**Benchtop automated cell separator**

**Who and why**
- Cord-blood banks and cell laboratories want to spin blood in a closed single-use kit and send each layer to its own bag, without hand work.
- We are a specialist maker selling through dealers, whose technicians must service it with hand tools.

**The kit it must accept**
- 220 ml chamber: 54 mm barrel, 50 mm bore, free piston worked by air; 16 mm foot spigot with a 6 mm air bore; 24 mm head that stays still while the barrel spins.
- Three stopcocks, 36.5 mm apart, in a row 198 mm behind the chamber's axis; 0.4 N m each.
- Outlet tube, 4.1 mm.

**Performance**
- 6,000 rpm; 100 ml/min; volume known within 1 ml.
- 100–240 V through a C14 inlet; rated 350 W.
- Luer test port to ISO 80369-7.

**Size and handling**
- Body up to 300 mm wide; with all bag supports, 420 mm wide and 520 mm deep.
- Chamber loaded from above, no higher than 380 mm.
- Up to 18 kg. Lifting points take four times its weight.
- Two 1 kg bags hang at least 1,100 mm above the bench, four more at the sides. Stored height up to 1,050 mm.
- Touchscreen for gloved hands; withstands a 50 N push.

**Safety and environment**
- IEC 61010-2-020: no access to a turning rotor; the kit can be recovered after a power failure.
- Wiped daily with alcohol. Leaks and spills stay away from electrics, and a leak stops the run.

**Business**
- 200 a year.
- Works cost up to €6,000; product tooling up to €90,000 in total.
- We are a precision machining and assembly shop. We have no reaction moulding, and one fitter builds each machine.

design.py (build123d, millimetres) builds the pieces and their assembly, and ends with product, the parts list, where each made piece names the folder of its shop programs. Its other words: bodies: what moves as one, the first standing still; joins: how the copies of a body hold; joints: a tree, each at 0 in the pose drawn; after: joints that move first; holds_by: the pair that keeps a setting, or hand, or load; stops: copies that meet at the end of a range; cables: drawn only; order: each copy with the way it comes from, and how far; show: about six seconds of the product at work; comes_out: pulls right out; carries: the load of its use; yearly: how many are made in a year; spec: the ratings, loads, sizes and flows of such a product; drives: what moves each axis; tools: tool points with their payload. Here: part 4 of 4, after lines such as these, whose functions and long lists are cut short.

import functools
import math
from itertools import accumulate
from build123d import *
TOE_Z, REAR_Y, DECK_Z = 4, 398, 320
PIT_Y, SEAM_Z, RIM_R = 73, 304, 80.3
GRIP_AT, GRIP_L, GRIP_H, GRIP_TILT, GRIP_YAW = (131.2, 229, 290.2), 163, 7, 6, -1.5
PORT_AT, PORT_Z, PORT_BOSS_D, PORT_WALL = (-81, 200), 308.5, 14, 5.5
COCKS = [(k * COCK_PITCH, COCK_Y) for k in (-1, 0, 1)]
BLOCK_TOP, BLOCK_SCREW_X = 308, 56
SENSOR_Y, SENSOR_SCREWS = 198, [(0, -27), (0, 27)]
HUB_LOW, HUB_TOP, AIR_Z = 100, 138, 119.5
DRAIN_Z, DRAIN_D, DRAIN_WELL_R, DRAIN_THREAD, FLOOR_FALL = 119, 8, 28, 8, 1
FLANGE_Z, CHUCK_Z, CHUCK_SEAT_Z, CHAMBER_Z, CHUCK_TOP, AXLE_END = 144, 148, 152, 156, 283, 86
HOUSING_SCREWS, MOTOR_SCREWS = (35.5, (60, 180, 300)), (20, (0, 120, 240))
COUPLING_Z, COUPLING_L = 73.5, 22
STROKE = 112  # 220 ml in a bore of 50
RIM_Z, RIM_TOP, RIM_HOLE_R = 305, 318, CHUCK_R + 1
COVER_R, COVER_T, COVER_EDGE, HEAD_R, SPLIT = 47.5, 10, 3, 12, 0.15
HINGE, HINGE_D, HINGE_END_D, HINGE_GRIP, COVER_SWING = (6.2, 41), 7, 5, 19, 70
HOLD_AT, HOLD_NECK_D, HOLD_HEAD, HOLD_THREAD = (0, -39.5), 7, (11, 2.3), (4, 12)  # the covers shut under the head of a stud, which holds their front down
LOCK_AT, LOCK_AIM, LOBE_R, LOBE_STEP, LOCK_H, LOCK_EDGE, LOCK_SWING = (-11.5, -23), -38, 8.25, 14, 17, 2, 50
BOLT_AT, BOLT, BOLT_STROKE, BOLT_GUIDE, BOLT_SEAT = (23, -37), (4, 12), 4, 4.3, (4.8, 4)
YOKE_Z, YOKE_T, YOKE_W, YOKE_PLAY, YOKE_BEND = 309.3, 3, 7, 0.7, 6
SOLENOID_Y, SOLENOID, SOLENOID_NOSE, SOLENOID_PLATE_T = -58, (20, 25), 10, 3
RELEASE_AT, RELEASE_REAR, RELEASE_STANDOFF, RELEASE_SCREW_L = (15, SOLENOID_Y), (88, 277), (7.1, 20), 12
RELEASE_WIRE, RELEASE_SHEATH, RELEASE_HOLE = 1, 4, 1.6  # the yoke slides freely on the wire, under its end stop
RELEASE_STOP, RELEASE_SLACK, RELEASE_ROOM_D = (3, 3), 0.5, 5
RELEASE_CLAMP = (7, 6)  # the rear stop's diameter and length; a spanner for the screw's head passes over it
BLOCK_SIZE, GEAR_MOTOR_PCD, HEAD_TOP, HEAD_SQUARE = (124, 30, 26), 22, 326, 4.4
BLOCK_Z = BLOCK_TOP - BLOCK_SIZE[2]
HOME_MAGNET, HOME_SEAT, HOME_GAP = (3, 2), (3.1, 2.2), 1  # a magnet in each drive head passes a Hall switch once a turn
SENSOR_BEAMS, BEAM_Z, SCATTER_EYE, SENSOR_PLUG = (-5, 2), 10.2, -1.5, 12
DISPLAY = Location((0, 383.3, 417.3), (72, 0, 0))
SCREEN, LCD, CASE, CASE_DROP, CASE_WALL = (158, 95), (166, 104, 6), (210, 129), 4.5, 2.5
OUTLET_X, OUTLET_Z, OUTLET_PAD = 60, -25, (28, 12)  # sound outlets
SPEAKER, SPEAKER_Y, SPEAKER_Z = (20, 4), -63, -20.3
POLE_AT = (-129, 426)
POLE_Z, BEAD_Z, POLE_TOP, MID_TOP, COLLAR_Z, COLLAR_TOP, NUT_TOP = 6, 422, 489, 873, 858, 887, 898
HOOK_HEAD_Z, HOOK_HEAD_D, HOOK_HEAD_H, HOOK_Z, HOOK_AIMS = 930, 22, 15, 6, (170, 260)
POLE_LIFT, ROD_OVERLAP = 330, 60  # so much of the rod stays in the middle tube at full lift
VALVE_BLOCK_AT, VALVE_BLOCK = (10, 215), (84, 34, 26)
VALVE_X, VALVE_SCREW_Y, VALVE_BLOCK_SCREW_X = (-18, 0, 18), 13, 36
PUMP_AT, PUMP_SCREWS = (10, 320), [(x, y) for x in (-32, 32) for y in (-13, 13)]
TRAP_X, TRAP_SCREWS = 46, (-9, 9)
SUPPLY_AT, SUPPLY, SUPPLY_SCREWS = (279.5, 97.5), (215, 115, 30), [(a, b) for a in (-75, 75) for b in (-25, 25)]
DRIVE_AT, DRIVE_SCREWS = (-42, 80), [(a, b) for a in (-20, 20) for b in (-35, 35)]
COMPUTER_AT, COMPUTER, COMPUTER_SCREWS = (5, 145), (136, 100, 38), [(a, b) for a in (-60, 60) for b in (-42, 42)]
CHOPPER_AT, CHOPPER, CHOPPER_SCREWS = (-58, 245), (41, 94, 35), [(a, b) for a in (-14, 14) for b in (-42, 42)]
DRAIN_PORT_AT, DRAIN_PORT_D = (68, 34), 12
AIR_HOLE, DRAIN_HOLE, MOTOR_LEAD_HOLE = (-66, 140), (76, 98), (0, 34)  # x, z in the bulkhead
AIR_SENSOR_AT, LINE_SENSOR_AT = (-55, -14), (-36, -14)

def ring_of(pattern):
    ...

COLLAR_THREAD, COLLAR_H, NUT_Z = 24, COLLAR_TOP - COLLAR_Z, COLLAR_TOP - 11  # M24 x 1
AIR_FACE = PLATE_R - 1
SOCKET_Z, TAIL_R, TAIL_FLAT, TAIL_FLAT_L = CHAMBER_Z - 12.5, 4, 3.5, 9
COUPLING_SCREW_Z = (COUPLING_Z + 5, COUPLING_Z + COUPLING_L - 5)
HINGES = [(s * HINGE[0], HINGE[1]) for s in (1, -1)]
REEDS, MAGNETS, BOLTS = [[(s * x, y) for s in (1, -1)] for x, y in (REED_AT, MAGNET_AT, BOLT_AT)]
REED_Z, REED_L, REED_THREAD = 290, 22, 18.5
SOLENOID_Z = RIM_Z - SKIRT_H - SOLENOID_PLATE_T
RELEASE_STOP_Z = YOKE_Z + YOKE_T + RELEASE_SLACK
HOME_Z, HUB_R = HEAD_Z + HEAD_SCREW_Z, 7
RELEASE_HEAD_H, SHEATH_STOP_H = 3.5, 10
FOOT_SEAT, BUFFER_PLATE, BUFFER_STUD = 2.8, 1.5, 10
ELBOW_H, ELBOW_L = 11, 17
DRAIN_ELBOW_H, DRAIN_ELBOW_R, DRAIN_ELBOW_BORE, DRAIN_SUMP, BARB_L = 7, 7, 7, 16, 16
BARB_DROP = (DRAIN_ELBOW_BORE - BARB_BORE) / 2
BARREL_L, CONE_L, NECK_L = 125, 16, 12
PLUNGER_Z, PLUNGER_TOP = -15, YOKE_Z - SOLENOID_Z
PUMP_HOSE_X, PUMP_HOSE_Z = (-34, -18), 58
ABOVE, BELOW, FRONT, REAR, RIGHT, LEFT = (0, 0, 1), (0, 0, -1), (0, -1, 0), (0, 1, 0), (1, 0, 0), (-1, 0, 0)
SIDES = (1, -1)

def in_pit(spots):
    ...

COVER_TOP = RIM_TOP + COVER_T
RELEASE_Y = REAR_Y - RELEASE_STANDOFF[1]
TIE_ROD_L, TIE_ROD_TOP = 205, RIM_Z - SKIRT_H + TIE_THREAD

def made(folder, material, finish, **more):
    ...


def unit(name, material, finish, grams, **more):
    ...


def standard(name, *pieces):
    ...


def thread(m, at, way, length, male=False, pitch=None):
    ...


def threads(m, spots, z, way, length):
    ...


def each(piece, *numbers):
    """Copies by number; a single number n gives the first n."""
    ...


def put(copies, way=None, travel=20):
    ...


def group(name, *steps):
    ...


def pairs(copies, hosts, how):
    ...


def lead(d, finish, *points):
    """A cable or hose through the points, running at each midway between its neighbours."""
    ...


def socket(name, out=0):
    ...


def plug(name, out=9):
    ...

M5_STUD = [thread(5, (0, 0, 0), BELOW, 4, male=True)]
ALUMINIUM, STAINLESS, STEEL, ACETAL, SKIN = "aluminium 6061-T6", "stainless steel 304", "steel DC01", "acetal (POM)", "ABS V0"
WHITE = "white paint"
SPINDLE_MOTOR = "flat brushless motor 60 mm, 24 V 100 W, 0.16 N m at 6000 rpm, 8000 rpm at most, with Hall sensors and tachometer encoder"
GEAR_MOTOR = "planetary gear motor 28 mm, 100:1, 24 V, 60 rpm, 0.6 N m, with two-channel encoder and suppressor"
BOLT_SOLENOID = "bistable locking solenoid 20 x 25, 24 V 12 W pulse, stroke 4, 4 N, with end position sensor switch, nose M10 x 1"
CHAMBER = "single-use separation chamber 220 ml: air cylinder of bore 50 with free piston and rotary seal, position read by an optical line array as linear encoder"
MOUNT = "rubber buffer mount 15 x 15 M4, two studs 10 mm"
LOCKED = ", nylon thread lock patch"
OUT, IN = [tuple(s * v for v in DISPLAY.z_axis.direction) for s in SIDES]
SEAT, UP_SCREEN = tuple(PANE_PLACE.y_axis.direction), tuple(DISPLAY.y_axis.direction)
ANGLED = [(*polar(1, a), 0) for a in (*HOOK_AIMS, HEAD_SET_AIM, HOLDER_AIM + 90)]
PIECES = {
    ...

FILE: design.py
    "Stopcock block": made("stopcock_block", ALUMINIUM, "aluminium"), "Drive head": made("drive_head", "stainless steel 303", "stainless steel"),
    "Valve block": made("valve_block", ALUMINIUM, "aluminium"),
    "Manifold clip": made("manifold_clip", "PA12", WHITE), "Line sensor housing": made("sensor_housing", "PA12", WHITE), "Line sensor window": made("sensor_window", "resin", "clear"),
    "Pressure port": made("pressure_port", "stainless steel 316", "stainless steel"), "Bag peg": made("peg", "stainless steel 303", "stainless steel"),
    "Neck": made("neck", "PA12", WHITE), "Bezel": made("bezel", "PA12", WHITE), "Display back": made("display_back", "PA12", WHITE),
    "Display gasket": made("display_gasket", "foam", "black foam"), "Sensor gasket": made("sensor_gasket", "foam", "black foam"), "Neck gasket": made("neck_gasket", "foam", "black foam"),
    "Pole tube": made("pole_tube", STAINLESS, "stainless steel"), "Middle tube": made("middle_tube", STAINLESS, "stainless steel"), "Pole rod": made("pole_rod", STAINLESS, "stainless steel"),
    "Pole bush": made("pole_bush", "ABS", "black plastic"), "Guide plug": made("guide_plug", "ABS", "black plastic"), "Stop sleeve": made("stop_sleeve", STAINLESS, "stainless steel"),
    "Collar": made("collar", "ABS", "black plastic", threads=[thread(COLLAR_THREAD, (0, 0, COLLAR_H), BELOW, 9.2, male=True, pitch=1)]),
    "Collar nut": made("collar_nut", ACETAL, "black plastic", threads=[thread(COLLAR_THREAD, (0, 0, 0), ABOVE, 8.8, pitch=1)]),
    "Hook head": made("hook_head", STAINLESS, "stainless steel"), "Hook": made("hook", STAINLESS, "stainless steel"),
    "Drip holder": made("drip_holder", ACETAL, "#ecebe4 plastic"), "Pole bracket": made("pole_bracket", ALUMINIUM, "anodised aluminium"),
    "Control board": made("control_board", "FR4", "green plastic"), "Line sensor board": made("sensor_board", "FR4", "green plastic"),
    "Emitter strip": made("emitter_strip", "FR4", "green plastic"), "Receiver strip": made("receiver_strip", "FR4", "green plastic"),
    "Left handle grip": made("left_grip", "PA12", "black plastic"), "Air stem": made("air_stem", "stainless steel 303", "stainless steel"),
    "Hold-down stud": made("hold_down_stud", "stainless steel 303", "stainless steel", threads=[thread(HOLD_THREAD[0], (0, 0, -1.5), BELOW, HOLD_THREAD[1] - 1.5, male=True)]),

    "Spindle motor": unit(SPINDLE_MOTOR, "steel", "dark grey paint", 490, threads=threads(4, ring_of(MOTOR_SCREWS), 0, BELOW, 6)),
    "Spindle motor shaft": unit(SPINDLE_MOTOR, "steel", "steel", 9),
    "Stopcock motor": unit(GEAR_MOTOR, "steel", "zinc steel", 180, threads=threads(3, ring_of((GEAR_MOTOR_PCD / 2, (45, 135, 225, 315))), 0, BELOW, 5)),
    "Stopcock motor shaft": unit(GEAR_MOTOR, "steel", "steel", 5),
    "Chamber barrel": unit(CHAMBER, "PC", "clear", 55), "Chamber piston": unit(CHAMBER, "PP", "#3c9fd8 plastic", 12), "Chamber head": unit(CHAMBER, "PC", "dark grey plastic", 8),
    "Coupling": unit("flexible shaft coupling 20 x 22, bores 8 and 8, 1 N m", "aluminium", "aluminium", 15, threads=[thread(4, (TAIL_R, 0, z - COUPLING_Z), RIGHT, 6) for z in COUPLING_SCREW_Z]),
    "Spindle seal": unit("rotary shaft seal 12 x 22 x 7, two opposed PTFE lips, vacuum to 10 bar, 12000 rpm", "rubber", "black rubber", 4),
    "Stopcock seal": unit("rotary shaft seal 6 x 19 x 7, FKM", "rubber", "black rubber", 3),
    "Stopcock bush": unit("sintered bronze bush 6 x 10 x 6", "bronze", "bronze", 2),
    "Preload washer": unit("wave spring washer for bearing 6000, 25.6 x 21.5 x 0.3, 40 N", "spring steel", "blackened steel", 0.5, flexible=True),
    "Friction washer": unit("wave spring washer 7.3 x 10.5 x 0.15, for 7 mm shaft, 0.8 high free, 20 N at 0.5", "spring steel", "stainless steel", 0.1, flexible=True),
    "Lock washer": unit("wave spring washer 5.3 x 10 x 0.15, for 5 mm shaft, 1 high free, 15 N at 0.5", "spring steel", "stainless steel", 0.1, flexible=True),
    "Earth washer": unit("spring lock washer M4, DIN 127 B, 4.1 x 7.6 x 0.9", "spring steel", "zinc steel", 0.2),
    "Axle circlip": unit("shaft circlip DIN 471 10 x 1, groove 9.6 x 1.1", "spring steel", "blackened steel", 0.4, flexible=True),
    "Lock circlip": unit("shaft circlip DIN 471 5 x 0.6, groove 4.8 x 0.7", "spring steel", "blackened steel", 0.1, flexible=True),
    "Stop pin": unit("grooved pin ISO 8740 4 x 12", STAINLESS, "stainless steel", 1.2),
    **{f"Buffer {end}": unit(MOUNT, "steel", "zinc steel", 2.9, threads=[thread(4, (0, 0, 0), BELOW, BUFFER_STUD, male=True)]) for end in ("foot", "stud")},
    "Buffer rubber": unit(MOUNT, "rubber", "black rubber", 2.4),
    "Rim ring": unit("sponge rubber cord ring EPDM 148 x 5", "foam", "black foam", 4),
    "Cover pad": unit("rubber cord NBR 4 mm, cut 5.5 long", "rubber", "black rubber", 0.1),
    "Grommet": unit("rubber grommet for a 20 mm hole, 20 x 15, 2 mm panel", "rubber", "black rubber", 2, flexible=True),
    "Motor grommet": unit("rubber grommet for a 12 mm hole, 12 x 8, 2 mm panel", "rubber", "black rubber", 0.8, flexible=True),
    "Cable tie": unit("cable tie 2.5 x 100, cut short", "PA6", "white plastic", 0.2, flexible=True),
    "Foot": unit("rubber foot 20 x 10, screw hole M4, 9 kg", "rubber", "black rubber", 4),
    "Air pump": unit("diaphragm pump 24 V 12 W, 6 l/min, -0.7 to 2 bar, on rubber feet", "aluminium", "dark grey paint", 380, threads=threads(4, PUMP_SCREWS, 0, ABOVE, 7)),
    "Solenoid valve": unit("manifold solenoid valve 3/2, 15 mm, 24 V 2 W, with face gasket", "PBT", "black plastic", 45),
    "Bleed valve": unit("manifold proportional solenoid valve 2/2, normally open, orifice 1.6, 15 mm, 24 V 2 W, with face gasket", "PBT", "black plastic", 45),
    "Spindle air elbow": unit("miniature one-touch elbow M5 for 4 mm tube, 15 high", "brass", "nickel", 8, threads=M5_STUD),
    "Drain elbow": unit("side-outlet elbow fitting, adjustable male M10x1, female M10x1, hose barb 6 mm, stainless", "stainless steel 316", "stainless steel", 28,
                        threads=[thread(10, (0, 0, 0), BELOW, 6, male=True, pitch=1), thread(10, (DRAIN_SUMP, 0, DRAIN_ELBOW_H), LEFT, 7, pitch=1)]),
    "Bearing V-ring": unit("V-ring seal V-25A, FKM, for shafts of 24 to 27, fitted 6 wide", "rubber", "black rubber", 2),
    "Release screw": unit("vented hexagon screw M5 x 12, stainless" + LOCKED, STAINLESS, "stainless steel", 3, threads=[thread(5, (0, 0, 0), BELOW, RELEASE_SCREW_L, male=True)]),
    "Sheath stop": unit("Bowden cable hollow screw M5 x 6, for 4 mm sheath", "brass", "nickel", 2.5, threads=[thread(5, (0, 0, 0), BELOW, 6, male=True)]),
    "Wire stop": unit("crimp stop sleeve 3 x 3, for 1 mm wire rope", "copper", "tin", 0.2),
    "Wire clamp": unit("screw-clamped stop sleeve 7 x 6, for 1 mm wire rope, with M3 set screw", STAINLESS, "stainless steel", 1.8),
    "Drain port": unit("panel quick coupling with shut-off valve M12x1, hose barb 6 mm", "acetal", "white plastic", 6, threads=[thread(DRAIN_PORT_D, (0, 0, 0), ABOVE, 12, male=True, pitch=1)]),
    "Leak sensor": unit("optical liquid sensor M10x1 with thread seal, 3.3 V, three-core lead", "PPSU", "clear", 4, threads=[thread(10, (0, 0, 0), BELOW, 6, male=True, pitch=1)]),
    "Bolt solenoid": unit(BOLT_SOLENOID, "steel", "zinc steel", 42, threads=[thread(SOLENOID_NOSE, (0, 0, 0), ABOVE, SOLENOID_PLATE_T, male=True, pitch=1)]),
    "Bolt plunger": unit(BOLT_SOLENOID, "steel", "steel", 11, threads=[thread(3, (0, 0, PLUNGER_TOP), ABOVE, YOKE_T, male=True)]),
    "Home switch": unit("Hall switch in a threaded barrel M5 x 22, 3.3 V, open drain, three-core lead" + LOCKED, "PBT", "black plastic", 1.5, threads=[thread(5, (0, 0, 0), ABOVE, REED_L, male=True)]),
    "Line array": unit("linear photodiode array 896 x 1, 200 dpi, 113.8 long, 3.3 V", "glass", "black plastic", 5),
    "Display speaker": unit("splash-proof mylar speaker 20 x 4, 8 ohm, 0.5 W", "steel", "zinc steel", 2.5),
    "Brake chopper": unit("shunt regulator with braking resistor for a 24 V rail, cuts in at 27 V, 300 W peak, 10 W mean", "aluminium", "aluminium", 60, threads=threads(3, CHOPPER_SCREWS, 0, ABOVE, 4)),
    "Barrel ring": unit("O-ring 54 x 3, silicone, 50 Shore A", "silicone", "red rubber", 1.5),
    "Air fitting": unit("push-in pneumatic fitting M5, 4 mm tube, straight, 10 bar", "brass", "nickel", 6, threads=M5_STUD),
    "Silencer": unit("sintered silencer and filter M5", "bronze", "bronze", 3, threads=M5_STUD),
    "Relief valve": unit("relief valve M5, 1.8 bar", "brass", "brass", 12, threads=M5_STUD),
    "Liquid trap": unit("miniature air filter and liquid trap, M5 ports", "PC", "light grey plastic", 45,
                        threads=[thread(5, (s * 15, 12, 0), (-s, 0, 0), 6) for s in SIDES] + [thread(3, (x, 0, 7), REAR, 7) for x in TRAP_SCREWS]),
    "Power supply": unit("enclosed medical power supply 100-240 V to 24 V 350 W, 14.6 A, 200% peak for 5 s, 215 x 115 x 30", "aluminium", "aluminium", 760, threads=threads(4, SUPPLY_SCREWS, 0, ABOVE, 4)),
    "Spindle drive": unit("four-quadrant brushless motor controller 24 V, 8 A, 15 A peak, with enable input and two-channel safe torque off (24 V inputs)", "aluminium", "dark grey paint", 90, threads=threads(3, DRIVE_SCREWS, 0, ABOVE, 3)),
    "Computer": unit("fanless embedded computer 24 V 15 W, 4 USB, 2 Ethernet, RS-232, LVDS, amplified audio", "aluminium", "dark grey paint", 620, threads=threads(4, COMPUTER_SCREWS, 0, ABOVE, 8)),
    "Fan": unit("axial fan 80 x 80 x 25, 24 V 2.4 W, 64 m3/h", "PBT", "black plastic", 75),
    "Mains inlet": unit("IEC appliance inlet with switch, fuse and filter, C14, 250 V 6 A, screwed", "PA6", "black plastic", 45),
    "Earth tag": unit("ring terminal M4", "copper", "tin", 0.5),
    "Touch panel": unit("7 inch colour LCD with glass touch panel, 800 x 480, 5 V 3 W", "glass", "#26262a plastic", 190),
    "Cover switch": unit("reed switch in a threaded barrel M5 x 22, 24 V 0.5 A, normally open, two-core lead" + LOCKED, "PBT", "black plastic", 1, threads=[thread(5, (0, 0, 0), ABOVE, REED_L, male=True)]),
    "Strip spacer": unit("nylon spacer sleeve 3.2 x 6 x 4", "PA6", "white plastic", 0.1),
    **standard("BEARING 6902", "Upper bearing outer ring", "Upper bearing inner ring"), **standard("BEARING 6000", "Lower bearing outer ring", "Lower bearing inner ring"),  # both sealed, 2RS
    **standard("ORING 3.5x1.5", "Spigot ring"), **standard("ORING 68x2", "Liner ring"), **standard("ORING 6x1.5", "Port ring"), **standard("ORING 11.5x2.5", "Grip ring"),
    **standard("CLINCH M4", "Base nut", "Upright nut", "Bulkhead nut", "Grip nut"), **standard("CLINCH M6", "Peg nut"), **standard("CLINCH M3", "Inlet nut"),
    **standard("STANDOFF M3x10", "Standoff"), **standard("STUD M4x10", "Earth stud"), **standard("ISO4032 M4", "Earth nut"), **standard("ISO10511 M4", "Tie nut", "Buffer nut", "Fan nut"),
    **standard("STANDOFF M5x20", "Release standoff"), **standard("ISO7089 M4", "Grip washer"), **standard("ISO7089 M6", "Port washer"), **standard("DIN137 M6", "Port spring washer"),
    **standard("ISO4035 M6x0.75", "Port nut"), **standard("ISO4035 M12x1", "Drain port nut"), **standard(f"ROD M4x{TIE_ROD_L}", "Tie rod"), **standard("FOOT 8x4", "Toe pad"),
    **standard("INSERT M4x6", "Hood insert", "Neck insert"), **standard("INSERT M3x4", "Deck insert", "Tongue insert", "Bezel insert"),
    **standard("ISO2338 3x8", "Lock stop", "Catch pin"), **standard("ISO2338 4x12", "Cover bolt"), **standard("MAGNET 6x6", "Cover magnet"), **standard("MAGNET 3x2", "Home magnet"),
    **standard("ISO7380 M4x5", "Supply screw"), **standard("ISO7380 M4x10", "Neck screw", "Grip screw"), **standard("ISO7380 M4x12", "Fan screw"), **standard("ISO10642 M3x8", "Inlet screw"),
    **standard("ISO7380 M4x8", "Foot screw", "Vent screw", "Upright screw", "Bulkhead screw", "Rear screw", "Computer screw", "Hood screw", "Lug screw", "Bracket screw"),
    **standard("ISO7380 M3x6", "Board screw", "Tongue screw", "Chopper screw"), **standard("ISO7380 M3x8", "Deck screw", "Bezel screw", "Trap screw"), **standard("TAPPING 2.2x6.5", "Sensor board screw"),
    **standard("ISO4762 M4x30", "Valve block screw", "Block screw"), **standard("ISO4762 M4x20", "Holder screw"), **standard("ISO4762 M3x16", "Valve screw"),
    **standard("ISO4026 M4x5", "Pole screw"), **standard("ISO4026 M4x16", "Head screw"),
    **standard("ISO7380 M4x8" + LOCKED, "Pump screw"), **standard("ISO7380 M4x12" + LOCKED, "Motor screw"), **standard("ISO4762 M4x55" + LOCKED, "Housing screw"),
    **standard("ISO7380 M3x6" + LOCKED, "Unit screw"), **standard("ISO7380 M3x10" + LOCKED, "Strip screw", "Solenoid screw"), **standard("ISO4762 M3x25" + LOCKED, "Gearbox screw"),
    **standard("ISO4026 M4x6" + LOCKED, "Coupling screw"), **standard("ISO4026 M3x4" + LOCKED, "Drive head screw"), **standard("ISO4762 M3x8, stainless A4" + LOCKED, "Chuck screw"),
}

COVERS = ["Right cover-1", "Left cover-1"]
UPPER_RINGS, LOWER_RINGS = [[f"{end} bearing {ring} ring-1" for ring in ("outer", "inner")] for end in ("Upper", "Lower")]
JOINS = [
    *pairs(each("Base nut", 12) + ["Earth stud-3"], "Base-1", "press"), *pairs(each("Bulkhead nut", 6) + each("Standoff", 6), "Bulkhead-1", "press"),
    *pairs(each("Upright nut", 6) + each("Peg nut", 2) + each("Grip nut", 2), "Right upright-1", "press"),
    *pairs(each("Upright nut", 12)[6:] + each("Peg nut", 3, 4) + each("Grip nut", 3, 4), "Left upright-1", "press"),
    *pairs(each("Inlet nut", 2) + each("Earth stud", 2) + ["Release standoff-1"], "Rear panel-1", "press"),
    *pairs(each("Spindle seal", 2), "Support plate-1", "press"), *pairs([UPPER_RINGS[1], LOWER_RINGS[1]], "Axle-1", "press"),  # seats j5, drawn at their nominal size
    [UPPER_RINGS[0], "Support plate-1", "glue"], ["Air stem-1", "Axle-1", "glue"],  # retaining compound
    ["Chamber barrel-1", "Barrel ring-1", "press"], ["Chamber barrel-1", "Spigot ring-1", "press"],  # pushed in by hand and driven by the rings' friction
    ["Bearing V-ring-1", "Axle-1", "press"],  # stretched over its shoulder
    *pairs(each("Cover bolt", 2), "Bolt yoke-1", "press"), *pairs(each("Home magnet", 3), each("Drive head", 3), "glue"), ["Line array-1", "Receiver strip-1", "solder"],
    *pairs(each("Stop pin", 2), "Pit rim-1", "press"), *pairs(["Catch pin-1", "Lock stop-1"], COVERS, "press"),
    *pairs(each("Hinge pin", 2), COVERS, "press"), ["Lock pin-1", "Cover lock-1", "press"], *pairs(each("Cover magnet", 2) + each("Cover pad", 2), COVERS * 2, "glue"),
    *pairs(each("Stopcock seal", 3), "Hood-1", "press"), *pairs(each("Toe pad", 2) + ["Window screen-1"], "Hood-1", "glue"),
    ["Window pane-1", "Window screen-1", "glue"], *pairs(each("Stopcock bush", 3), "Stopcock block-1", "press"),
    # the knurled inserts are set hot
    *pairs(each("Hood insert", 8), "Hood-1", "press"), *pairs(each("Deck insert", 4), ["Line sensor housing-1"] * 2 + ["Manifold clip-1"] * 2, "press"),
    *pairs(each("Neck insert", 2) + each("Tongue insert", 4), "Neck-1", "press"), *pairs(each("Bezel insert", 4), "Bezel-1", "press"),
    *pairs(each("Display speaker", 2), "Display back-1", "glue"), ["Sensor gasket-1", "Line sensor housing-1", "glue"], ["Neck gasket-1", "Neck-1", "glue"],
    ["Display gasket-1", "Bezel-1", "glue"], ["Line sensor window-1", "Line sensor housing-1", "glue"],
    # only the rod slides; the middle tube is fixed
    ["Pole bush-1", "Pole tube-1", "glue"], ["Middle tube-1", "Pole bush-1", "glue"], ["Collar-1", "Middle tube-1", "glue"], *pairs(["Guide plug-1", "Stop sleeve-1"], "Pole rod-1", "glue"),
    *pairs(each("Hook", 2), "Hook head-1", "weld"), ["Drip holder-1", "Pole tube-1", "clamp"],
]


def upright_steps(name, side, nuts, side_nuts):
    return group(name.lower(), put(f"{name}-1"), put(nuts[:3], ABOVE, 5), put(nuts[3:], FRONT, 5), put(side_nuts, (-side, 0, 0), 6))


def cover_steps(hand, k):
    """A cover is laid on half open, clear of the stud, and pinned from below."""
    turn = {"at": [*in_pit(HINGES)[k - 1], RIM_TOP], "axis": [0, 0, SIDES[k - 1]], "angle": COVER_SWING / 2}
    return {**put(f"@{hand} cover", ABOVE, 12), "turn": turn}, put(f"Friction washer-{k}", BELOW), put(f"Hinge pin-{k}", BELOW, 40)


def stopcock_steps(k):
    return group(f"stopcock {k}", put([f"Stopcock motor-{k}", f"Stopcock motor shaft-{k}"]), put(f"Drive head-{k}", ABOVE), put(f"Drive head screw-{k}", RIGHT, 6),
                 put(f"Home magnet-{k}", REAR, 4))


ORDER = [
    group("axle", put("Axle-1"), put("Air stem-1", ABOVE, 22), put("Spigot ring-1", ABOVE, 10), put("Bearing V-ring-1", BELOW, 60),
          put(UPPER_RINGS, BELOW, 55)),  # pressed on by its inner ring; it passes the seals' tracks with room
    group("chuck", put("Chuck-1"), put("Barrel ring-1", ABOVE, 12)),  # axle and chuck are each balanced by itself
    group("motor", put("Motor plate-1"), put(["Spindle motor-1", "Spindle motor shaft-1"], BELOW), put(each("Motor screw", 3), ABOVE, 14)),
    group("lock", put("Cover lock-1"), put("Lock pin-1", BELOW, 8)),
    group("left cover", put("Left cover-1"), put(["Cover magnet-2", "Cover pad-2"], BELOW, 8), put("Lock stop-1", ABOVE, 8)),
    group("right cover", put("Right cover-1"), put(["Cover magnet-1", "Cover pad-1"], BELOW, 8), put("Catch pin-1", ABOVE, 8)),
    group("yoke", put("Bolt yoke-1"), put(each("Cover bolt", 2), ABOVE, 6)),
    group("guard lock", put("Solenoid plate-1"), put("Sheath stop-2", BELOW, 8), put(["Bolt solenoid-1", "Bolt plunger-1"], BELOW, 30), put("@yoke", ABOVE, 6), put("Wire stop-1", ABOVE, 6)),
    group("rim", put("Pit rim-1"), put("Rim ring-1", BELOW, 20), put("Liner ring-2", BELOW, 8), put(each("Stop pin", 2), ABOVE, 12), put("Hold-down stud-1", ABOVE, 14),  # the stud with thread lock
          *cover_steps("right", 1), *cover_steps("left", 2), put("@lock", ABOVE, 12), put("Lock washer-1", BELOW, 8), put("Lock circlip-1", BELOW, 8),
          put("@guard lock", BELOW, 40), put(each("Solenoid screw", 2), BELOW, 12), put(each("Cover switch", 2), BELOW), put(each("Tie rod", 4), BELOW, 14)),
    group("receiver", put("Receiver strip-1"), put("Line array-1", RIGHT, 5)),
    group("centrifuge", put("Support plate-1"), put("Spindle seal-1", ABOVE), put("Spindle seal-2", BELOW),
          put("Liner ring-1", ABOVE, 10), put("@axle", ABOVE, 55), put("Preload washer-1", BELOW, 25), put(LOWER_RINGS, BELOW, 25), put("Axle circlip-1", BELOW, 16),
          put("Coupling-1", BELOW, 12), put("Coupling screw-2", RIGHT, 8), put("Spacer housing-1", BELOW, 40), put("@motor", BELOW, 15), put(each("Housing screw", 3), BELOW, 56),
          put("Coupling screw-1", RIGHT, 40), put("Spindle air elbow-1", REAR, 6), put("Drain elbow-1", RIGHT, 8), put("Leak sensor-1", BELOW, 12),
          put("Pit liner-1", ABOVE, 30), put("Pit housing-1", ABOVE, 170), put("@chuck", ABOVE, 150), put(each("Chuck screw", 4), ABOVE, 155),
          put(each("Strip spacer", 2), RIGHT, 5), put("Emitter strip-1", RIGHT), put(each("Strip screw", 2), RIGHT, 12),
          put(each("Strip spacer", 3, 4), LEFT, 5), put("@receiver", LEFT), put(each("Strip screw", 3, 4), LEFT, 12),
          put(["Chamber barrel-1", "Chamber piston-1", "Chamber head-1"], ABOVE, 170),  # the user loads it last, through the open covers
          put("@rim", ABOVE, 230), put(each("Tie nut", 4), BELOW, 12), put(each("Leg", 3), BELOW, 14),  # the legs go in with thread lock
          *[put([f"Buffer {part}-{k}" for part in ("foot", "rubber", "stud")], BELOW, 12) for k in (1, 2, 3)]),
    upright_steps("Right upright", 1, each("Upright nut", 6), each("Peg nut", 2) + each("Grip nut", 2)),
    upright_steps("Left upright", -1, each("Upright nut", 12)[6:], each("Peg nut", 3, 4) + each("Grip nut", 3, 4)),
    group("bulkhead", put("Bulkhead-1"), put(each("Bulkhead nut", 3), LEFT, 5), put(each("Bulkhead nut", 4, 5, 6), RIGHT, 5), put(each("Standoff", 6), FRONT, 12),
          put(each("Grommet", 4) + ["Motor grommet-1"], REAR, 8),
          put("Control board-1", REAR), put(each("Board screw", 6), REAR, 8), put(["Spindle drive-1", "Liquid trap-1"], REAR), put(each("Unit screw", 4) + each("Trap screw", 2), FRONT, 10),
          put("Air fitting-1", RIGHT, 6), put("Air fitting-2", LEFT, 6)),
    group("valves", put("Valve block-1"), put(each("Solenoid valve", 2) + ["Bleed valve-1"], ABOVE), put(each("Valve screw", 6), ABOVE, 18), put(["Air fitting-3", "Silencer-1"], RIGHT, 6),
          put(["Air fitting-4", "Silencer-2"], LEFT, 6), put(each("Air fitting", 5, 6) + ["Relief valve-1"], REAR, 6)),
    *[stopcock_steps(k) for k in (1, 2, 3)],
    group("stopcock drives", put("Stopcock block-1"), put(each("Stopcock bush", 3), ABOVE, 8), *[put(f"@stopcock {k}", BELOW, 45) for k in (1, 2, 3)], put(each("Gearbox screw", 6), ABOVE, 32),
          put(each("Home switch", 3), REAR, 10)),
    group("line sensor", put("Line sensor housing-1"), put(each("Deck insert", 2), BELOW, 6), put("Line sensor window-1", ABOVE, 12),
          put("Line sensor board-1", BELOW, 8), put(each("Sensor board screw", 2), BELOW, 10), put("Sensor gasket-1", BELOW, 5)),
    group("clip", put("Manifold clip-1"), put(each("Deck insert", 3, 4), BELOW, 6)),
    group("screen", put("Bezel-1"), put(each("Bezel insert", 4), IN, 6), put("Display gasket-1", IN, 10), put("Touch panel-1", IN, 10)),
    group("display", put("Neck-1"), put(each("Neck insert", 2), BELOW, 8), put(each("Tongue insert", 4), IN, 6), put("Display back-1", IN, 30), put(each("Tongue screw", 4), IN, 8),
          put(each("Display speaker", 2), UP_SCREEN, 6), put("@screen", OUT), put(each("Bezel screw", 4), IN, 24), put("Neck gasket-1", BELOW, 5)),
    group("hood", put("Hood-1"), put(each("Hood insert", 8), BELOW, 8), put(each("Toe pad", 2), BELOW, 5),
          put("Window screen-1", SEAT), put("Window pane-1", SEAT), put("@stopcock drives", BELOW, 25), put(each("Block screw", 2), BELOW, 34), put(each("Stopcock seal", 3), ABOVE, 15),
          put(["@line sensor", "@clip"], ABOVE), put(each("Deck screw", 4), BELOW, 10), put("Port ring-1", ABOVE, 5), put("Pressure port-1", ABOVE, 22),
          *[put(f"Port {part}-1", BELOW, 16) for part in ("washer", "spring washer", "nut")], put("@display", ABOVE), put(each("Neck screw", 2), BELOW, 12)),
    group("rear", put("Rear panel-1"), put(each("Inlet nut", 2), FRONT, 5), put(each("Earth stud", 2), REAR, 12),
          *[put(each(f"Earth {part}", 2), FRONT, 10) for part in ("tag", "washer", "nut")],
          put("Mains inlet-1", REAR, 35), put(each("Inlet screw", 2), REAR, 10), put(each("Pole bracket", 2), REAR), put(each("Bracket screw", 4), FRONT, 10),
          put(["Computer-1", "Fan-1"], FRONT), put(each("Computer screw", 4) + each("Fan screw", 4), REAR, 14),
          *[{"put": each("Fan nut", k, k + 1), "path": [[0, -8, 0], [15 * s, 0, 0]]} for k, s in ((1, -1), (3, 1))],
          put("Brake chopper-1", FRONT), put(each("Chopper screw", 4), REAR, 8), put("Drain port-1", REAR, 30), put("Drain port nut-1", FRONT, 30),
          put("Release standoff-1", REAR, 22), put("Sheath stop-1", FRONT, 8), put("Release screw-1", REAR, 14), put("Wire clamp-1", REAR, 8)),  # this stop is clamped on the taut wire, last of all
    group("rod", put("Pole rod-1"), put("Stop sleeve-1", BELOW, 65), put("Guide plug-1", BELOW)),
    group("hooks", put("Hook head-1"), put("Hook-1", ANGLED[0], 8), put("Hook-2", ANGLED[1], 8)),
    group("pole", put("Pole tube-1"), put("Drip holder-1", ABOVE, 170), put("Holder screw-1", ANGLED[3], 26), put("Pole bush-1", ABOVE, 45), put("Middle tube-1", ABOVE, 70),
          put("@rod", ABOVE, 410), put("Collar-1", ABOVE, 90), put("Grip ring-1", ABOVE, 60), put("Collar nut-1", ABOVE, 70), put("@hooks", ABOVE, 15), put("Head screw-1", ANGLED[2], 20)),
    put("Base-1"), put(each("Base nut", 10), ABOVE, 5), put(each("Base nut", 11, 12), BELOW, 5), put(each("Foot", 4), BELOW, 12), put(each("Foot screw", 4), BELOW, 18),
    put("Earth stud-3", BELOW, 12), *[put(f"Earth {part}", ABOVE, 10) for part in ("tag-3", "tag-4", "washer-3", "nut-3")],
    put("Vent-1", FRONT, 30), put(each("Vent screw", 2), BELOW, 10), put(["@right upright", "@left upright"], ABOVE), put(each("Upright screw", 6), BELOW, 10),
    put("@bulkhead", ABOVE, 290), put(each("Bulkhead screw", 3), RIGHT, 10), put(each("Bulkhead screw", 4, 5, 6), LEFT, 10),
    put("Power supply-1", RIGHT, 30), put(each("Supply screw", 4), LEFT, 8), put("Air pump-1", ABOVE), put(each("Pump screw", 4), BELOW, 10),
    put("@valves", ABOVE), put(each("Valve block screw", 2), ABOVE, 32), put("@hood", ABOVE, 320), put(each("Hood screw", 6), BELOW, 10),
    put("@centrifuge", ABOVE, 320), put(each("Buffer nut", 3), BELOW, 10), {"put": ["Cable tie-1"], "in_place": "tied"}, put("@rear", REAR, 50), put(each("Rear screw", 6), REAR, 10),
    *[step for hand, way, copies in (("Right", RIGHT, (1, 2)), ("Left", LEFT, (3, 4)))
      for step in (put(f"{hand} handle grip-1", way, 40), put(each("Grip washer", *copies), way, 10), put(each("Grip screw", *copies), way, 16))],
    # the pegs go in with thread lock, and come out only with a spanner
    put("Right side panel-1", RIGHT, 40), put(each("Bag peg", 2), RIGHT, 40), put("Left side panel-1", LEFT, 40), put(each("Bag peg", 3, 4), LEFT, 40), put(each("Lug screw", 4), BELOW, 10),
    put("@pole", ABOVE, 290), put(each("Pole screw", 2), REAR, 8),
]

# Supply: 100-240 V through the inlet's switch and fuse, on insulated receptacles, to the 24 V supply: 14.6 A, and 29 A for 5 s, against loads of 9.6 A, and 18.6 A in a run-up.
#   The inlet's earth has a stud of its own on the rear panel; from a second one a wire leads to the base's stud and on to the supply.
#   Spindle drive, brake chopper and control board each have a red and a black wire from the supply's terminals.
# 24 V, 5.5 A and 14 A at the peak, on 2.5 mm2 behind the supply's current limit: spindle drive, and from it the spindle motor's phases, Hall sensors and tachometer.
#   It brakes electrically; the brake chopper across the supply's terminals holds the rail at 27 V and burns the rotor's 130 J.
# 24 V on 1.3 mm2 (AWG 16), fused on the control board: bridges for the three stopcock motors (limited to 0.7 A each), the bolt solenoid (pulses of 0.5 A) and the pump (0.5 A, limited to 1.5 A as it starts,
#   its speed set by pulse width), switches for the valves (0.1 A each), the fan (0.1 A), and the computer (0.6 A), which talks to the board by RS-232 and feeds touch panel and speakers through the neck.
# 5 V, 0.5 A and 3.3 V, 0.2 A, made on the control board: processor, encoders, home switches, both pressure sensors, leak sensor, emitter and receiver strips and line sensor.
# Guard, 24 V behind a fuse of its own: the two cover switches in series feed one safe-torque-off input of the spindle drive, and the solenoid's end switch feeds the other.
#   The processor only reads them, through 47k; it has a third line, the enable. So the spindle runs only with both covers shut and bolted, whatever one pin or switch does.
#   The bolts stay in without power. The processor draws them at standstill, and a timer on the board blocks that for 30 to 60 s after the enable falls; the rotor is expected to coast for 18 s at most, which is still to be measured.
#   Without power they are drawn by the release screw on the rear panel. The machine has no stop button.
# Air: the pump runs steadily, and the bleed valve sets pressure or vacuum from the air sensor and the piston's speed on the line array. Without power it vents.
# A leak runs from the pit's floor down its well and over the sensor in the drain elbow, which stops the run whether the drain is shut or open. A V-ring keeps it from the upper bearing.
#   The drain hose leads on to a shut coupling at the rear, which takes a waste bag. To wipe the pit, the chuck is lifted out.
HOSE, WIRE, SIGNAL = "#7fb6e0 plastic", "black rubber", "grey plastic"
REED_LEADS = [[[(x + s, PIT_Y + y, z) for z in (REED_Z, REED_Z - 4)] for s in (1.8, -1.8)] for x, y in REEDS]
DRAIN_X, (RELEASE_X, RELEASE_Z), RELEASE_FOOT = AIR_FACE + DRAIN_ELBOW_H, RELEASE_REAR, in_pit([RELEASE_AT])[0]
CABLES = [
    # the emergency release: the sheath, and the wire where it leaves each end; the lost motion between screw and bolts is not drawn as a joint
    lead(RELEASE_SHEATH, WIRE, (*RELEASE_FOOT, SOLENOID_Z - 4), (*RELEASE_FOOT, 276), (21, 17, 257), (39, 28, 246), (53, 47, 250), (61, 68, 263), (58, 94, 279), (54, 115, 281), (54, 140, 277.5), (54, 158, 277.5),
         (64, 196, 279), (82, 250, 278), (RELEASE_X, 320, RELEASE_Z), (RELEASE_X, RELEASE_Y - 4, RELEASE_Z)),
    lead(RELEASE_WIRE, "stainless steel", (*RELEASE_FOOT, SOLENOID_Z - 4), (*RELEASE_FOOT, RELEASE_STOP_Z + RELEASE_STOP[1])),
    lead(RELEASE_WIRE, "stainless steel", (RELEASE_X, RELEASE_Y - 4, RELEASE_Z), (RELEASE_X, REAR_Y + RELEASE_HEAD_H + RELEASE_CLAMP[1], RELEASE_Z)),
    lead(2.5, "brown plastic", (-9.5, 367, 48), (-9.5, 356, 48), (-24, 346, 52), (-50, 354, 58), (-68, 376, 60), (-80, 379, 60)),
    lead(2.5, "blue plastic", (-9.5, 367, 62), (-9.5, 356, 62), (-24, 346, 65), (-50, 354, 69), (-68, 376, 70), (-80, 379, 70)),
    lead(2.5, "green plastic", (-13.5, 367, 55), (-13.5, 360, 55), (0, 351, 50), (18, 362, 34), (25, 384, 30), (25, 394, 42)),
    lead(2.5, "green plastic", (45, 395, 42), (44, 392, 30), (30, 378, 20), (0, 366, 16), (-17, 365, 13.5)),
    lead(2.5, "green plastic", (-43, 365, 14), (-52, 366, 17), (-58, 382, 34), (-60, 386, 70), (-70, 381, 80), (-80, 379, 80)),
    lead(4, "red plastic", (-80, 379, 100), (-71, 378, 100), (-66.8, 372, 100), (-66.5, 360, 101), (-66, 345, 104), (-60, 300, 110), (-56, 220, 118), (-48, 182, 114), (-48, 164, 114)),
    lead(4, "black plastic", (-80, 379, 90), (-71, 378, 90), (-66.8, 372, 90), (-66.5, 360, 92), (-66, 345, 97), (-62, 300, 105), (-61, 220, 115), (-53.5, 182, 114), (-53.5, 164, 114)),
    *[lead(2.4, colour, (-80, 379, z), (-71, 378, z), (-66.8, 372, z), (-66.5, 360, z + 1), (-66, 345, z + 5), (-60 + dx, 215, 160 + dx), *[(a + dx, b, c) for a, b, c in plug("supply", 16)])
      for colour, z, dx in (("red plastic", 120, 2), ("black plastic", 112, -2))],
    lead(4.5, WIRE, (-30, 164, 46), (-30, 174, 45), (-18, 185, 38), (-4, 176, 34), (-1.5, 164, 34), (-1.5, 156, 34), (-1.5, 144, 34), (-1.5, 130, 34), (-4, 109, 33.5)),
    lead(3, SIGNAL, (-42, 164, 46), (-42, 178, 46), (-24, 192, 48), (0, 184, 42), (2.25, 166, 34), (2.25, 156, 34), (2.25, 144, 34), (2.25, 130, 34), (5, 109, 33.5)),
    lead(4, SIGNAL, (-34, 164, 114), (-34, 174, 114), (-34, 190, 122), (-35, 198, 142), (-36, 192, 162), *plug("drive", 14)),
    lead(3, WIRE, (54, 320, 50), (64, 318, 52), (68, 290, 90), (0, 215, 155), *plug("pump", 14)),
    *[lead(2.5, WIRE, (VALVE_BLOCK_AT[0] + x, VALVE_BLOCK_AT[1], 84), (VALVE_BLOCK_AT[0] + x, VALVE_BLOCK_AT[1], 96), (4 + 0.7 * (x + 7), 196, 145), *plug(f"valve {k}")) for k, x in enumerate(VALVE_X, 1)],
    lead(2.5, WIRE, (36, 372, 206), (36, 360, 204), (58, 300, 186), (42, 210, 172), *plug("fan", 12)),
    lead(4, SIGNAL, (60, 358, 170), (60, 344, 170), (56, 230, 166), *plug("computer", 16)),
    *[lead(3.5, SIGNAL, (x, y - 5.5, BLOCK_Z - 85), (x, y - 6, BLOCK_Z - 94), (x - 2, y - 22, BLOCK_Z - 104), ((x + socket(f"stopcock {k}")[0]) / 2, 222, 205), (socket(f"stopcock {k}")[0], 196, 246),
           *plug(f"stopcock {k}", 12)) for k, (x, y) in enumerate(COCKS, 1)],
    lead(3.5, SIGNAL, (0, SENSOR_Y + SENSOR_PLUG, DECK_Z + 1), (0, SENSOR_Y + SENSOR_PLUG, 305), (12, 200, 272), *plug("line sensor", 14)),
    lead(2.5, SIGNAL, (55, PIT_Y, 275), (62, PIT_Y + 4, 275), (62, 105, 273), (54, 138, 272), (54, 158, 272), (60, 180, 266), (68, 184, 244), *plug("emitter")),
    lead(3, SIGNAL, (-55, PIT_Y, 275), (-62, PIT_Y + 4, 275), (-62, 105, 273), (-55, 138, 272), (-55, 158, 272), (-40, 178, 276), (20, 184, 280), (43, 188, 264), *plug("receiver", 10)),
    lead(1, "red plastic", *REED_LEADS[0][0], (22, 21, 282), (48, 30, 283), (62, 56, 283), (66, 80, 283), (64, 115, 278), (59, 138, 277), (59, 158, 277), (78, 182, 258), (74, 186, 234),
         *[(x, y, z + 1.8) for x, y, z in plug("cover")]),
    lead(1, "red plastic", *REED_LEADS[0][1], (5, 26.2, 282), (0, 26.5, 281), (-5, 26.2, 282), *REED_LEADS[1][0][::-1]),
    lead(1, "black plastic", *REED_LEADS[1][1], (-22, 21, 282), (-48, 30, 283), (-62, 56, 283), (-66, 80, 283), (-64, 115, 278), (-58, 138, 277), (-58, 158, 277), (-40, 186, 283), (50, 196, 280),
         (78, 192, 250), (73, 188, 229), *[(x, y, z - 1.8) for x, y, z in plug("cover")]),
    lead(3, SIGNAL, (0, PIT_Y + SOLENOID_Y, SOLENOID_Z - SOLENOID[1]), (1, PIT_Y + SOLENOID_Y, 260), (10, 13, 246), (30, 15, 240), (54, 30, 250), (70, 62, 258), (74, 100, 264), (58.5, 138, 271), (58.5, 158, 271),
         (80, 174, 259), (86, 190, 232), (76, 186, 214), *plug("bolt")),

    lead(2.5, SIGNAL, (DRAIN_X, PIT_Y, DRAIN_Z - DRAIN_SUMP - 11), (DRAIN_X, PIT_Y + 0.5, 86), (63, 86, 77), (67, 114, 86), (71, 140, DRAIN_HOLE[1]), (71, 160, DRAIN_HOLE[1]), (70, 182, 110), (72, 192, 150),
         (70, 190, 186), *plug("leak", 12)),
    *[lead(2.5, SIGNAL, (x, y + HUB_R + HOME_GAP + REED_L, HOME_Z), (x, y + 36, HOME_Z - 1), (x, y + 44, HOME_Z - 14), (x, y + 34, 215), (x + 3, y + 8, 182), (x + 2, y - 22, 174),
           ((x + socket(f"stopcock {k}")[0]) / 2 + 4, 220, 202), (socket(f"stopcock {k}")[0] + 4, 196, 246), *[(a + 4, b, c) for a, b, c in plug(f"stopcock {k}", 12)]) for k, (x, y) in enumerate(COCKS, 1)],
    lead(4, "red plastic", (CHOPPER_AT[0], 378, 215), (CHOPPER_AT[0], 370, 213), (-68, 362, 200), (-72, 362, 170), (-66.5, 366, 152), (-68, 376, 141), (-73, 379, 138), (-80, 379, 138)),
    lead(4, "black plastic", (CHOPPER_AT[0] - 7, 378, 215), (CHOPPER_AT[0] - 7, 368, 214), (-72, 356, 201), (-71.5, 355, 172), (-66.5, 360, 150), (-67, 372, 134), (-73, 379, 130), (-80, 379, 130)),
    *[lead(1, colour, *[tuple((DISPLAY * Location((a, b, c + d))).position)
                        for a, b, c in ((s * OUTLET_X, SPEAKER_Y + SPEAKER[1], SPEAKER_Z), (s * (OUTLET_X - 2), -53, -19), (s * 42, -42, -18), (x + s * 12, -40, -18), (x, -50, -16))],
           *[(a, b - d, c) for a, b, c in ((x, 378, 340), (x, 378, 314), (x - 22, 376, 270), (x - 24, 376, 210), (x - 24, 376, 195))])
      for s, x in ((1, 4), (-1, -1)) for colour, d in (("red plastic", 0.6), ("black plastic", -0.6))],
    lead(4.5, WIRE, tuple((DISPLAY * Location((-8, -25, -12.5))).position), tuple((DISPLAY * Location((-8, -50, -15))).position), (-8, 378, 340), (-8, 378, 314), (-22, 376, 270), (-26, 376, 210), (-26, 376, 195)),
    lead(4, HOSE, (-ELBOW_L + 2, PIT_Y + AIR_FACE + ELBOW_H, AIR_Z), (-26, PIT_Y + AIR_FACE + ELBOW_H, AIR_Z), (-44, 128, 123), (-60, 128, 132), (-65, 142, 138), (-65, 158, 138), (-56, 176, 138),
         (-34, 178, 134), (-12, 165, 123), (4, 162, AIR_Z), (17, 162, AIR_Z)),
    lead(9, "#e8e6dc plastic", *[(DRAIN_X, PIT_Y + y, DRAIN_Z - BARB_DROP) for y in (DRAIN_ELBOW_R + 3, DRAIN_ELBOW_R + BARB_L)], (64.5, 110, 114.5), (70.5, 124, 107), (76, 138, 101), (77.5, 150, DRAIN_HOLE[1]), (77.5, 178, 91), (77, 215, 76),
         (76, 290, 48), (69, 348, 35), (DRAIN_PORT_AT[0], 371, DRAIN_PORT_AT[1])),
    lead(4, HOSE, (75, 162, AIR_Z), (79, 162, AIR_Z), (90, 174, 112), (90, 205, 60), (88, 219, 38), (74, 221.5, 30), (66, 221.5, 30)),
    *[lead(4, HOSE, (VALVE_BLOCK_AT[0] + x, 246, 20), (VALVE_BLOCK_AT[0] + x, 254, 20), (VALVE_BLOCK_AT[0] + x - 6, 266, 36), (PUMP_AT[0] + h + 2, 270, 58), (PUMP_AT[0] + h, 284, 70), (PUMP_AT[0] + h, 293, 70))
      for x, h in zip(VALVE_X, PUMP_HOSE_X)],
    lead(4, HOSE, (-46, 221.5, 30), (-52, 221.5, 31), (-62, 222, 46), (-44, 226, 100), (20, 226, 186), (-AIR_SENSOR_AT[0] - 6, 200, 198), (-AIR_SENSOR_AT[0], 182, 198), (-AIR_SENSOR_AT[0], 170, 198)),
    lead(4, HOSE, (*PORT_AT, PORT_Z - 18), (*PORT_AT, 280), (-72, 200, 236), (-50, 196, 214), (0, 200, 206), (-LINE_SENSOR_AT[0] - 8, 194, 200), (-LINE_SENSOR_AT[0], 180, 198), (-LINE_SENSOR_AT[0], 170, 198)),
]

product = {
    "name": "Benchtop automated cell separator",
    "yearly": 200,
    "pieces": PIECES,
    "bodies": {
        "frame": ["Base-1"],
        "spindle": ["Axle-1", "Air stem-1", "Bearing V-ring-1", "Chuck-1", *each("Chuck screw", 4), "Spigot ring-1", "Barrel ring-1", UPPER_RINGS[1], LOWER_RINGS[1], "Axle circlip-1", "Coupling-1", *each("Coupling screw", 2),
                    "Spindle motor shaft-1", "Chamber barrel-1"],
        "piston": ["Chamber piston-1"],
        **{f"stopcock {k}": [f"Drive head-{k}", f"Drive head screw-{k}", f"Home magnet-{k}", f"Stopcock motor shaft-{k}"] for k in (1, 2, 3)},
        "bolts": ["Bolt plunger-1", "Bolt yoke-1", *each("Cover bolt", 2)],
        "right cover": ["Right cover-1", "Hinge pin-1", "Friction washer-1", "Cover magnet-1", "Cover pad-1", "Catch pin-1"],
        "left cover": ["Left cover-1", "Hinge pin-2", "Friction washer-2", "Cover magnet-2", "Cover pad-2", "Lock stop-1"],
        "lock": ["Cover lock-1", "Lock pin-1", "Lock washer-1", "Lock circlip-1"],
        "collar nut": ["Collar nut-1"],
        "pole rod": ["Pole rod-1", "Guide plug-1", "Stop sleeve-1", "Hook head-1", "Head screw-1", *each("Hook", 2)],
    },
    "joins": JOINS,
    "joints": [
        {"name": "spindle", "type": "hinge", "on": "frame", "moves": "spindle", "at": [0, PIT_Y, AIR_Z], "axis": ABOVE},
        {"name": "piston", "type": "slide", "on": "spindle", "moves": "piston", "at": [0, PIT_Y, CHAMBER_Z + BARREL_L], "axis": BELOW, "range": [0, STROKE]},
        *[{"name": f"stopcock {k}", "type": "hinge", "on": "frame", "moves": f"stopcock {k}", "at": [x, y, BLOCK_TOP], "axis": ABOVE} for k, (x, y) in enumerate(COCKS, 1)],
        {"name": "bolts", "type": "slide", "on": "frame", "moves": "bolts", "at": [0, PIT_Y + SOLENOID_Y, SOLENOID_Z], "axis": BELOW, "range": [0, BOLT_STROKE]},
        *[{"name": f"{hand} cover", "type": "hinge", "on": "frame", "moves": f"{hand} cover", "at": [x, PIT_Y + y, RIM_TOP], "axis": [0, 0, s], "range": [0, COVER_SWING],
           "after": {"lock": LOCK_SWING, "bolts": BOLT_STROKE}, "holds_by": [f"Friction washer-{k}", "Pit rim-1"]} for k, hand, s, (x, y) in zip((1, 2), ("right", "left"), SIDES, HINGES)],
        {"name": "lock", "type": "hinge", "on": "left cover", "moves": "lock", "at": [LOCK_AT[0], PIT_Y + LOCK_AT[1], COVER_TOP], "axis": ABOVE, "range": [0, LOCK_SWING],
         "holds_by": ["Lock washer-1", "Left cover-1"]},
        {"name": "collar", "type": "screw", "on": "frame", "moves": "collar nut", "at": [*POLE_AT, NUT_Z], "axis": ABOVE, "pitch": 1, "range": [0, 3600], "comes_out": True,
         "holds_by": ["Collar nut-1", "Grip ring-1"]},
        {"name": "pole", "type": "slide", "on": "frame", "moves": "pole rod", "at": [*POLE_AT, COLLAR_TOP], "axis": ABOVE, "range": [NUT_TOP + 1 - HOOK_HEAD_Z, POLE_LIFT],
         "after": {"collar": 360}, "holds_by": ["Grip ring-1", "Pole rod-1"]},  # with the nut slack it also turns
    ],
    "stops": [
        {"joint": "piston", "at": 0, "between": ["Chamber piston-1", "Chamber barrel-1"]}, {"joint": "piston", "at": STROKE, "between": ["Chamber piston-1", "Chamber barrel-1"]},
        {"joint": "right cover", "at": COVER_SWING, "between": ["Right cover-1", "Stop pin-1"]}, {"joint": "left cover", "at": COVER_SWING, "between": ["Left cover-1", "Stop pin-2"]},
        *[{"joint": "bolts", "at": at, "between": ["Bolt plunger-1", "Bolt solenoid-1"]} for at in (0, BOLT_STROKE)],
        {"joint": "lock", "at": 0, "between": ["Cover lock-1", "Lock stop-1"]}, {"joint": "lock", "at": LOCK_SWING, "between": ["Cover lock-1", "Lock stop-1"]},
        {"joint": "pole", "at": POLE_LIFT, "between": ["Stop sleeve-1", "Collar-1"]}, {"joint": "pole", "at": NUT_TOP + 1 - HOOK_HEAD_Z, "between": ["Hook head-1", "Collar nut-1"]},
    ],
    "drives": [
        {"joint": "spindle", "by": ["Spindle motor-1", "Spindle motor shaft-1"], "rated": 0.16, "peak": 0.4, "speed": 48000},
        {"joint": "piston", "by": ["Chamber barrel-1", "Chamber piston-1"], "rated": 130, "peak": 290, "speed": 0.85},  # the pump's air at 0.65 and 1.5 bar, 100 ml a minute; its vacuum draws with 118 N at most
        *[{"joint": f"stopcock {k}", "by": [f"Stopcock motor-{k}", f"Stopcock motor shaft-{k}"], "rated": 0.6, "peak": 1.5, "speed": 360} for k in (1, 2, 3)],
        {"joint": "bolts", "by": ["Bolt solenoid-1", "Bolt plunger-1"], "rated": 4, "peak": 4, "speed": 100},
    ],
    "tools": [{"on": "Chuck-1", "at": [0, PIT_Y, CHAMBER_Z], "payload_kg": 0.24}],  # 220 ml of blood
    "carries": [{"on": each("Hook", 2), "newtons": 20}, {"on": each("Bag peg", 2), "newtons": 20}, {"on": each("Bag peg", 3, 4), "newtons": 20}],
    "cables": CABLES,
    "order": ORDER,
    "show": [
        {"move": {"bolts": BOLT_STROKE, "lock": LOCK_SWING, "collar": 360}, "seconds": 0.3},
        {"move": {"right cover": COVER_SWING, "left cover": COVER_SWING, "pole": 180}, "seconds": 0.8},
        {"move": {"right cover": 0, "left cover": 0}, "seconds": 0.7},
        {"move": {"lock": 0, "bolts": 0, "collar": 0, "stopcock 1": 90}, "seconds": 0.5},
        {"move": {"spindle": 1440, "piston": STROKE}, "seconds": 1.3, "steady": True},
        {"move": {"spindle": 2160, "stopcock 1": 0, "stopcock 2": 90}, "seconds": 0.5, "steady": True},
        {"move": {"spindle": 3240, "piston": 45}, "seconds": 0.9, "steady": True},
        {"move": {"spindle": 3780, "stopcock 2": 180, "stopcock 3": 90}, "seconds": 0.5, "steady": True},
        {"move": {"spindle": 4320, "piston": 0}, "seconds": 0.7},
    ],
    "spec": {"grams": 16300, "volts": 230, "watts": 350, "rpm": 6000,
             "loads": [{"on": "Bezel-1", "newtons": 50, "way": REAR, "at": [round(v, 1) for v in (DISPLAY * Location((0, LCD[1] / 2, 0))).position]},
                       {"on": "Right cover-1", "newtons": 100, "way": BELOW, "at": [COVER_R / 2, PIT_Y, COVER_TOP]},
                       {"on": "Cover lock-1", "newtons": 100, "way": ABOVE, "at": [LOCK_AT[0], PIT_Y + LOCK_AT[1], COVER_TOP + LOCK_H]},
                       {"on": "Right handle grip-1", "newtons": 320, "way": ABOVE, "at": [GRIP_AT[0] + 3.5, GRIP_AT[1], GRIP_AT[2] - GRIP_H / 2]}],  # half of four times the weight
             "flows": [{"of": "air", "bar": 1.5, "in": [5 - ELBOW_L, PIT_Y + AIR_FACE + ELBOW_H, AIR_Z], "out": [0, PIT_Y, CHAMBER_Z - 1], "bore": 2}]},
}
